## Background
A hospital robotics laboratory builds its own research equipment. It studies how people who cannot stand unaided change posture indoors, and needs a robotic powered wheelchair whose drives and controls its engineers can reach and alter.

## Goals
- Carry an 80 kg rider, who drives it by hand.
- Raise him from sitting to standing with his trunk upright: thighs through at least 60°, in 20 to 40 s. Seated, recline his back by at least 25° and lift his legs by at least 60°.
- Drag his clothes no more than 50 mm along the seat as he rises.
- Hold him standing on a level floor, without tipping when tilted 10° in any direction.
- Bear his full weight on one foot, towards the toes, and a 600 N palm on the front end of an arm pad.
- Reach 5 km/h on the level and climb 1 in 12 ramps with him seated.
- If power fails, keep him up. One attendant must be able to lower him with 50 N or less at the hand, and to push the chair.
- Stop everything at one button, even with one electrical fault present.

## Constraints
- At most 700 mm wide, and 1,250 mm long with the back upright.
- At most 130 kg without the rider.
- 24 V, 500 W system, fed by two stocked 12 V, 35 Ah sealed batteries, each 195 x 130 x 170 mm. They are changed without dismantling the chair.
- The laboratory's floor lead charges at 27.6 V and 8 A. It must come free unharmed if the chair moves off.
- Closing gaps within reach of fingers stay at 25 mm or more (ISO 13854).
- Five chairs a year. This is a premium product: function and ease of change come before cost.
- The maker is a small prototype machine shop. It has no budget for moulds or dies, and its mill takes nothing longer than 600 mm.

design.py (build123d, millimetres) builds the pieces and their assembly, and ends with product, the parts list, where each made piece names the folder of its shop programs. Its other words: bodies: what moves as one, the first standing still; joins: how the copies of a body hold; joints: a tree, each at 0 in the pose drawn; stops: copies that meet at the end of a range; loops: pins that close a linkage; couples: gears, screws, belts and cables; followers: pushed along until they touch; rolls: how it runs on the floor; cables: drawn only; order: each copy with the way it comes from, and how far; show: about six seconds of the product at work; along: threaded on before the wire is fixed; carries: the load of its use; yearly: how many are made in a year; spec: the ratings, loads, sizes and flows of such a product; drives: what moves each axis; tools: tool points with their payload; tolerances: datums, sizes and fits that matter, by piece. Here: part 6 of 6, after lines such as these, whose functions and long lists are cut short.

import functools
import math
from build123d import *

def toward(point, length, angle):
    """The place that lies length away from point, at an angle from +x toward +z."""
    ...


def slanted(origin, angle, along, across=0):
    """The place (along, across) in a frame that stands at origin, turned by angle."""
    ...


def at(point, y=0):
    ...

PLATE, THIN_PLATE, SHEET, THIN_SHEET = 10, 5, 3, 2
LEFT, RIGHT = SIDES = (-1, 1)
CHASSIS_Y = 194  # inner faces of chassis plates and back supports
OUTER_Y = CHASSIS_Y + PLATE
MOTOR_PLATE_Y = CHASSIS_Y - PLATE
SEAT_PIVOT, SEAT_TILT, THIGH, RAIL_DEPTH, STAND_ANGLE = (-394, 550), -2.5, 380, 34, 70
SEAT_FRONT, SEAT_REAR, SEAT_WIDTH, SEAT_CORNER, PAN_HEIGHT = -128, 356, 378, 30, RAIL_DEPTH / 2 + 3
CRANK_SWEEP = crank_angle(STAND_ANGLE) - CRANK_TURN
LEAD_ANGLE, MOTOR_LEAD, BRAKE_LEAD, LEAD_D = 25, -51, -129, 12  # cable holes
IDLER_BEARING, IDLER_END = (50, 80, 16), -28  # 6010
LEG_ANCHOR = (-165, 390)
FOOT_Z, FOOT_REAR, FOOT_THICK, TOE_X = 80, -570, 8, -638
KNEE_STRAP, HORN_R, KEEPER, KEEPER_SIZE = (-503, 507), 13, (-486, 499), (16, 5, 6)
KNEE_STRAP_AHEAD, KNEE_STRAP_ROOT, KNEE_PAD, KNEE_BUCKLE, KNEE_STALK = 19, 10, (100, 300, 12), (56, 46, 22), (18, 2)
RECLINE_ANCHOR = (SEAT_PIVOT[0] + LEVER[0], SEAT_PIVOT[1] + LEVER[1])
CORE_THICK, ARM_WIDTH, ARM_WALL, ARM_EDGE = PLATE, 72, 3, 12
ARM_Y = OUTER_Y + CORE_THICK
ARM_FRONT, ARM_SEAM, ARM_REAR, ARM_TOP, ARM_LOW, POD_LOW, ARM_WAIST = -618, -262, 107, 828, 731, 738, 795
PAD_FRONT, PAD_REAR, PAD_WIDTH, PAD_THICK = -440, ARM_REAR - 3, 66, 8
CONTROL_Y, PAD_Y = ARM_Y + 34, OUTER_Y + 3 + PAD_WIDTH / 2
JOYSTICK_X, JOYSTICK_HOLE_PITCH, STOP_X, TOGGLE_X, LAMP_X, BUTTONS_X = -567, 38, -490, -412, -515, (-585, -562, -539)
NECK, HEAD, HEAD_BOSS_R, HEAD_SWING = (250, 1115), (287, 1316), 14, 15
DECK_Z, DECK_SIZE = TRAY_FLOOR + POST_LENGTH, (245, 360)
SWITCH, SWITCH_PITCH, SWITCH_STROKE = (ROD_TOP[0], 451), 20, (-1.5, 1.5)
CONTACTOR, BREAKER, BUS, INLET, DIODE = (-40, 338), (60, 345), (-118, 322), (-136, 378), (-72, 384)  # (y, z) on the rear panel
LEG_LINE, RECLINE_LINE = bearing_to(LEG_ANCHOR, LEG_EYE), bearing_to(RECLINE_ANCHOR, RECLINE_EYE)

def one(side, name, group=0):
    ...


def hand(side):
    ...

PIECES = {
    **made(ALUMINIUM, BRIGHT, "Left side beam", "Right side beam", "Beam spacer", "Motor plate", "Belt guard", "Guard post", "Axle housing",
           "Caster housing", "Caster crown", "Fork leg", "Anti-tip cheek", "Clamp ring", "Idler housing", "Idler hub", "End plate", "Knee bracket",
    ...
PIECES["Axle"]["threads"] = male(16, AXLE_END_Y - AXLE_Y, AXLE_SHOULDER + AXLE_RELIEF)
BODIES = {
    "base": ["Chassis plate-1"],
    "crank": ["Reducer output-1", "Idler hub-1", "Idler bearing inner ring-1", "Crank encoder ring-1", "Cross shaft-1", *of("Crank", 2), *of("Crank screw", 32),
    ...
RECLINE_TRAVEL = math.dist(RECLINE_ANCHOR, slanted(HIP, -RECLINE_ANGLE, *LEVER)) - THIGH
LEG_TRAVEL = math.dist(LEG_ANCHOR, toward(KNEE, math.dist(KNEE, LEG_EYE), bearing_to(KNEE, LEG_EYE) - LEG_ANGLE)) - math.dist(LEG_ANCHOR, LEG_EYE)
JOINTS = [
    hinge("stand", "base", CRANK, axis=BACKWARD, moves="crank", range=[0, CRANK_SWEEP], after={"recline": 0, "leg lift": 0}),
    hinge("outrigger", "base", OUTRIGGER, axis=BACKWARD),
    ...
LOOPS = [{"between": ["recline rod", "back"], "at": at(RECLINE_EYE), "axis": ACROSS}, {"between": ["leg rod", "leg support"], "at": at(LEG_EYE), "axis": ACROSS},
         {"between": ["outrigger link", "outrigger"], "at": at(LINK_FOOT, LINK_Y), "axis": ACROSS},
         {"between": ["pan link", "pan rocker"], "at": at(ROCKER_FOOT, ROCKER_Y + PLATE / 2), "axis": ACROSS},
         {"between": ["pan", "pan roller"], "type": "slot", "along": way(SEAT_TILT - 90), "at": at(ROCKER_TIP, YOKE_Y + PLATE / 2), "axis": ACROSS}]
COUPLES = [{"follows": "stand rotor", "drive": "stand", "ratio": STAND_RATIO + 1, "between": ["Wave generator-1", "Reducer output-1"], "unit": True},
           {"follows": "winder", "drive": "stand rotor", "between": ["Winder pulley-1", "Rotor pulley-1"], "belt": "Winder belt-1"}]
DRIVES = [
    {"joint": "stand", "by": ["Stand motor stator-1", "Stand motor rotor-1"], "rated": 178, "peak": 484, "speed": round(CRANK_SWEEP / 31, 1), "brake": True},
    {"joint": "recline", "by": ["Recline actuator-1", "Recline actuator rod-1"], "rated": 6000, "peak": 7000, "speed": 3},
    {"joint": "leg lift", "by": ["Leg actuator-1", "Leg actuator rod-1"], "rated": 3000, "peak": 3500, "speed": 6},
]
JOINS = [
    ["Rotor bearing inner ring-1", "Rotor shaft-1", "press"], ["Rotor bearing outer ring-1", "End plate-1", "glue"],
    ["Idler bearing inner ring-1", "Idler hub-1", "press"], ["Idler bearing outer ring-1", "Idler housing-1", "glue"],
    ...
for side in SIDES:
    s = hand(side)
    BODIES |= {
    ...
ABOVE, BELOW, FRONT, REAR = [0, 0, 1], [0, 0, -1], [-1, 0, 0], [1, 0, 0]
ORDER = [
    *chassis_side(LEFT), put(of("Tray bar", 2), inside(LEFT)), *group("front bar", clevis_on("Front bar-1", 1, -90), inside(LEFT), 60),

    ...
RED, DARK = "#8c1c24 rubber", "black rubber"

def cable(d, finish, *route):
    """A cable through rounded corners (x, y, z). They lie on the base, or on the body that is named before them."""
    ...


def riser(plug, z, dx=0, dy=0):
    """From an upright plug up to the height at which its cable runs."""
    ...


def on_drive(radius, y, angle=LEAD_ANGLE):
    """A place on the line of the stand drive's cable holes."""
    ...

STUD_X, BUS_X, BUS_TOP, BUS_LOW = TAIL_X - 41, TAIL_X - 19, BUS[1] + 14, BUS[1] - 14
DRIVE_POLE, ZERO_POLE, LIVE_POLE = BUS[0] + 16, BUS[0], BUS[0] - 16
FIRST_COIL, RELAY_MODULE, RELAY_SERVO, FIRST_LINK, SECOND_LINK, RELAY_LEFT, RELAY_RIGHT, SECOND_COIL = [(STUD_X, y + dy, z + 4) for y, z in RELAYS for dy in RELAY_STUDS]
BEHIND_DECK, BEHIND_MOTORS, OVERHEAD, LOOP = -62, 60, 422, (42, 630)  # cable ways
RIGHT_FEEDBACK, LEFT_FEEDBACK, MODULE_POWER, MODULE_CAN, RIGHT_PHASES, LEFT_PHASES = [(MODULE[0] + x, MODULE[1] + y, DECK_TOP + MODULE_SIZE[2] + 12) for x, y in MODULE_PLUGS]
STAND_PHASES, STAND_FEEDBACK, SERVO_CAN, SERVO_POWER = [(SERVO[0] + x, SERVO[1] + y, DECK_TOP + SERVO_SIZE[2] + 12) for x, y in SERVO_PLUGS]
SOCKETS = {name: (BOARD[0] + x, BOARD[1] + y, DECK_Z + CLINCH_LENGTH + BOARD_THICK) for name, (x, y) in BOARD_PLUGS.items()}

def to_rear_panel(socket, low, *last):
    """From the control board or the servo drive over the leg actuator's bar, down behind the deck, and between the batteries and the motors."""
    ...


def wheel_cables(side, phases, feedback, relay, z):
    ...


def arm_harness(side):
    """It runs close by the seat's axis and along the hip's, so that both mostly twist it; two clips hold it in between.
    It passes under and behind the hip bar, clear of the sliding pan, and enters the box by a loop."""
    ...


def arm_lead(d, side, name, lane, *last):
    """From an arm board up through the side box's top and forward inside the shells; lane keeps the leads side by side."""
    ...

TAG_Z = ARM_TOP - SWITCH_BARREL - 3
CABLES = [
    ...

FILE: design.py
    cable(7, RED, *to_rear_panel(SERVO_POWER, DECK_Z + 1, (BUS_X, DRIVE_POLE, BUS_LOW))),
    cable(6, DARK, *to_rear_panel(SOCKETS["supply"], DECK_Z + 2, (BUS_X, LIVE_POLE, BUS_LOW))),
    cable(4, DARK, *to_rear_panel(SOCKETS["coil"], DECK_Z + 8, (STUD_X, 0, CONTACTOR[1] - 16), (STUD_X, CONTACTOR[0] + 4, CONTACTOR[1] - 12))),
    cable(4, DARK, *riser(SOCKETS["drives"], 398), *riser(SERVO_CAN, 398, dy=6)[::-1]),
    cable(4, DARK, *riser(SERVO_CAN, OVERHEAD - 8, dy=-6), *riser(MODULE_CAN, OVERHEAD - 8)[::-1]),
    # wheel drives
    *wheel_cables(LEFT, LEFT_PHASES, LEFT_FEEDBACK, RELAY_LEFT, OVERHEAD + 8), *wheel_cables(RIGHT, RIGHT_PHASES, RIGHT_FEEDBACK, RELAY_RIGHT, OVERHEAD - 1),
    # stand drive: motor, brake, motor encoder, crank encoder
    cable(7, RED, on_drive(36, -CHASSIS_Y - MOTOR_LEAD), *riser(on_drive(150, -CHASSIS_Y - MOTOR_LEAD), OVERHEAD), *riser(STAND_PHASES, OVERHEAD)[::-1]),
    *[cable(3, RED, on_drive(radius, y), *riser(on_drive(100, y), OVERHEAD - 8), *riser(STAND_FEEDBACK, OVERHEAD - 8, dy=dy)[::-1])
      for radius, y, dy in ((36, -CHASSIS_Y - BRAKE_LEAD - 2.5, -7), (31, -CHASSIS_Y - BRAKE_LEAD + 2, 0))],
    cable(4, RED, on_drive(45, CHASSIS_Y + IDLER_END - 5), on_drive(140, CHASSIS_Y + IDLER_END - 5), *riser(STAND_FEEDBACK, 398, dy=7)[::-1]),
    # actuators, knee buckle and seat switch
    cable(3, DARK, *riser(SOCKETS["knee buckle"], OVERHEAD - 12), (-452, 170, OVERHEAD - 12), (-452, OUTER_Y + 18, OVERHEAD - 12),
          *riser((KNEE_STRAP[0] - 30, OUTER_Y + 15, KNEE_STRAP[1] - KNEE_BUCKLE[1] / 2), 470)[::-1]),
    cable(5, DARK, *riser(SOCKETS["recline"], 445), at(RECLINE_ANCHOR, 125), "recline case", at(RECLINE_ANCHOR, 50),
          *[at(toward(RECLINE_ANCHOR, 46, RECLINE_LINE), y) for y in (50, 22)]),
    cable(5, DARK, *riser(SOCKETS["leg lift"], LEG_ANCHOR[1] + 8), at(LEG_ANCHOR, 100), "leg case", at(LEG_ANCHOR, 45),
          *[at(toward(LEG_ANCHOR, 46, LEG_LINE), y) for y in (45, 22)]),
    cable(3, DARK, *riser(SOCKETS["seat switch"], OVERHEAD - 2), *riser((SWITCH[0], -MOTOR_PLATE_Y - PLATE / 2, SWITCH[1] - 8), OVERHEAD - 2)[::-1]),
    # armrests
    *[arm_harness(side) for side in SIDES],
    arm_lead(4, RIGHT, "joystick", (0, 0), (JOYSTICK_X + 60, CONTROL_Y, ARM_WAIST + 10), (JOYSTICK_X + 18.5, CONTROL_Y, ARM_WAIST + 10)),
    arm_lead(3, RIGHT, "lamp", (3, 3), (LAMP_X, CONTROL_Y + 8, TAG_Z - 16), (LAMP_X, CONTROL_Y, TAG_Z)),
    arm_lead(4, LEFT, "stop", (2, 2), (TOGGLE_X + 20, -CONTROL_Y, ARM_WAIST + 14), (TOGGLE_X + 3, -CONTROL_Y, ARM_WAIST + 14)),
    cable(4, DARK, "back", (TOGGLE_X - 3, -CONTROL_Y, ARM_WAIST + 14), (STOP_X + 45, -CONTROL_Y, ARM_WAIST + 12), (STOP_X + 12, -CONTROL_Y, ARM_WAIST + 8)),
    *[arm_lead(3, LEFT, "keys", lane, (STOP_X + 40, -ARM_Y - 9, ARM_WAIST + 10 + lane[0]), (STOP_X - 15, -ARM_Y - 9, ARM_WAIST + lane[0]), (x, -CONTROL_Y, TAG_Z - 28), (x, -CONTROL_Y, TAG_Z))
      for x, lane in zip(BUTTONS_X, ((-3, 3), (-3, -3), (3, -3)))],
]
RIDER_KG, RIDER_ALONG = 80, 250  # trunk, thighs and legs as one load on the seat
product = {
    "name": "Robotic powered wheelchair",
    "yearly": 5,  # a research machine
    "pieces": PIECES,
    "bodies": BODIES,
    "joins": JOINS,
    "joints": JOINTS,
    "stops": [{"joint": joint, "at": end * HEAD_SWING, "between": ["Headrest arm-1", pin]}
              for joint, pin in (("headrest arm", "Neck stop pin-1"), ("headrest", "Head stop pin-1")) for end in (-1, 1)],
    "loops": LOOPS,
    "couples": COUPLES,
    "followers": [{"joint": "switch plunger", "between": ["Switch plunger-1", "Left seat rail-1"], "toward": 1}],
    "drives": DRIVES,
    "tools": [{"on": "Seat pan-1", "at": at(slanted(SEAT_PIVOT, SEAT_TILT, RIDER_ALONG, PAN_HEIGHT + THIN_PLATE)), "payload_kg": RIDER_KG}],
    "rolls": {"along": FRONT, "wheels": [[f"{hand(side)} {joint}", one(side, tyre)] for joint, tyre in (("wheel", "Tyre"), ("caster wheel", "Caster tyre")) for side in SIDES]},
    "cables": CABLES,
    "order": ORDER,
    "show": [
        {"move": {"roll": 500, "joystick.tilt": 12}, "seconds": 1.2},
        {"move": {"stand": 0, "recline": RECLINE_TRAVEL, "leg lift": LEG_TRAVEL, "joystick.tilt": 0}, "seconds": 1.3},
        {"move": {"stand": 0, "recline": 0, "leg lift": 0}, "seconds": 1},
        {"move": {"stand": CRANK_SWEEP, "recline": 0, "leg lift": 0}, "seconds": 2},
        {"move": {"stand": 0, "recline": 0, "leg lift": 0}, "seconds": 1.3},
    ],
    "carries": [{"on": ["Seat pan-1"], "newtons": 9.81 * RIDER_KG}],
    # These dowel holes are finished through both pieces at assembly; the programs ream each piece to size by itself
    "tolerances": {"together": [["Chassis plate", "Motor plate"], ["Chassis plate", "Recline bar"], ["Back support", "Hip bar"]]},
    "spec": {"grams": 100000, "volts": 24, "watts": 500, "use": "vehicle, indoor",
             "loads": [{"on": "Footplate-1", "newtons": 9.81 * RIDER_KG, "way": BELOW, "at": [FOOT_REAR - 140, 0, FOOT_Z]},
                       {"on": "Armrest core-1", "newtons": 600, "way": BELOW, "at": [PAD_FRONT, -OUTER_Y - CORE_THICK / 2, ARM_TOP - ARM_WALL]},
                       {"on": "Left rear shell-1", "newtons": 600, "way": BELOW, "at": [(ARM_SEAM + PAD_REAR) / 2, -PAD_Y, ARM_TOP]}]},
}
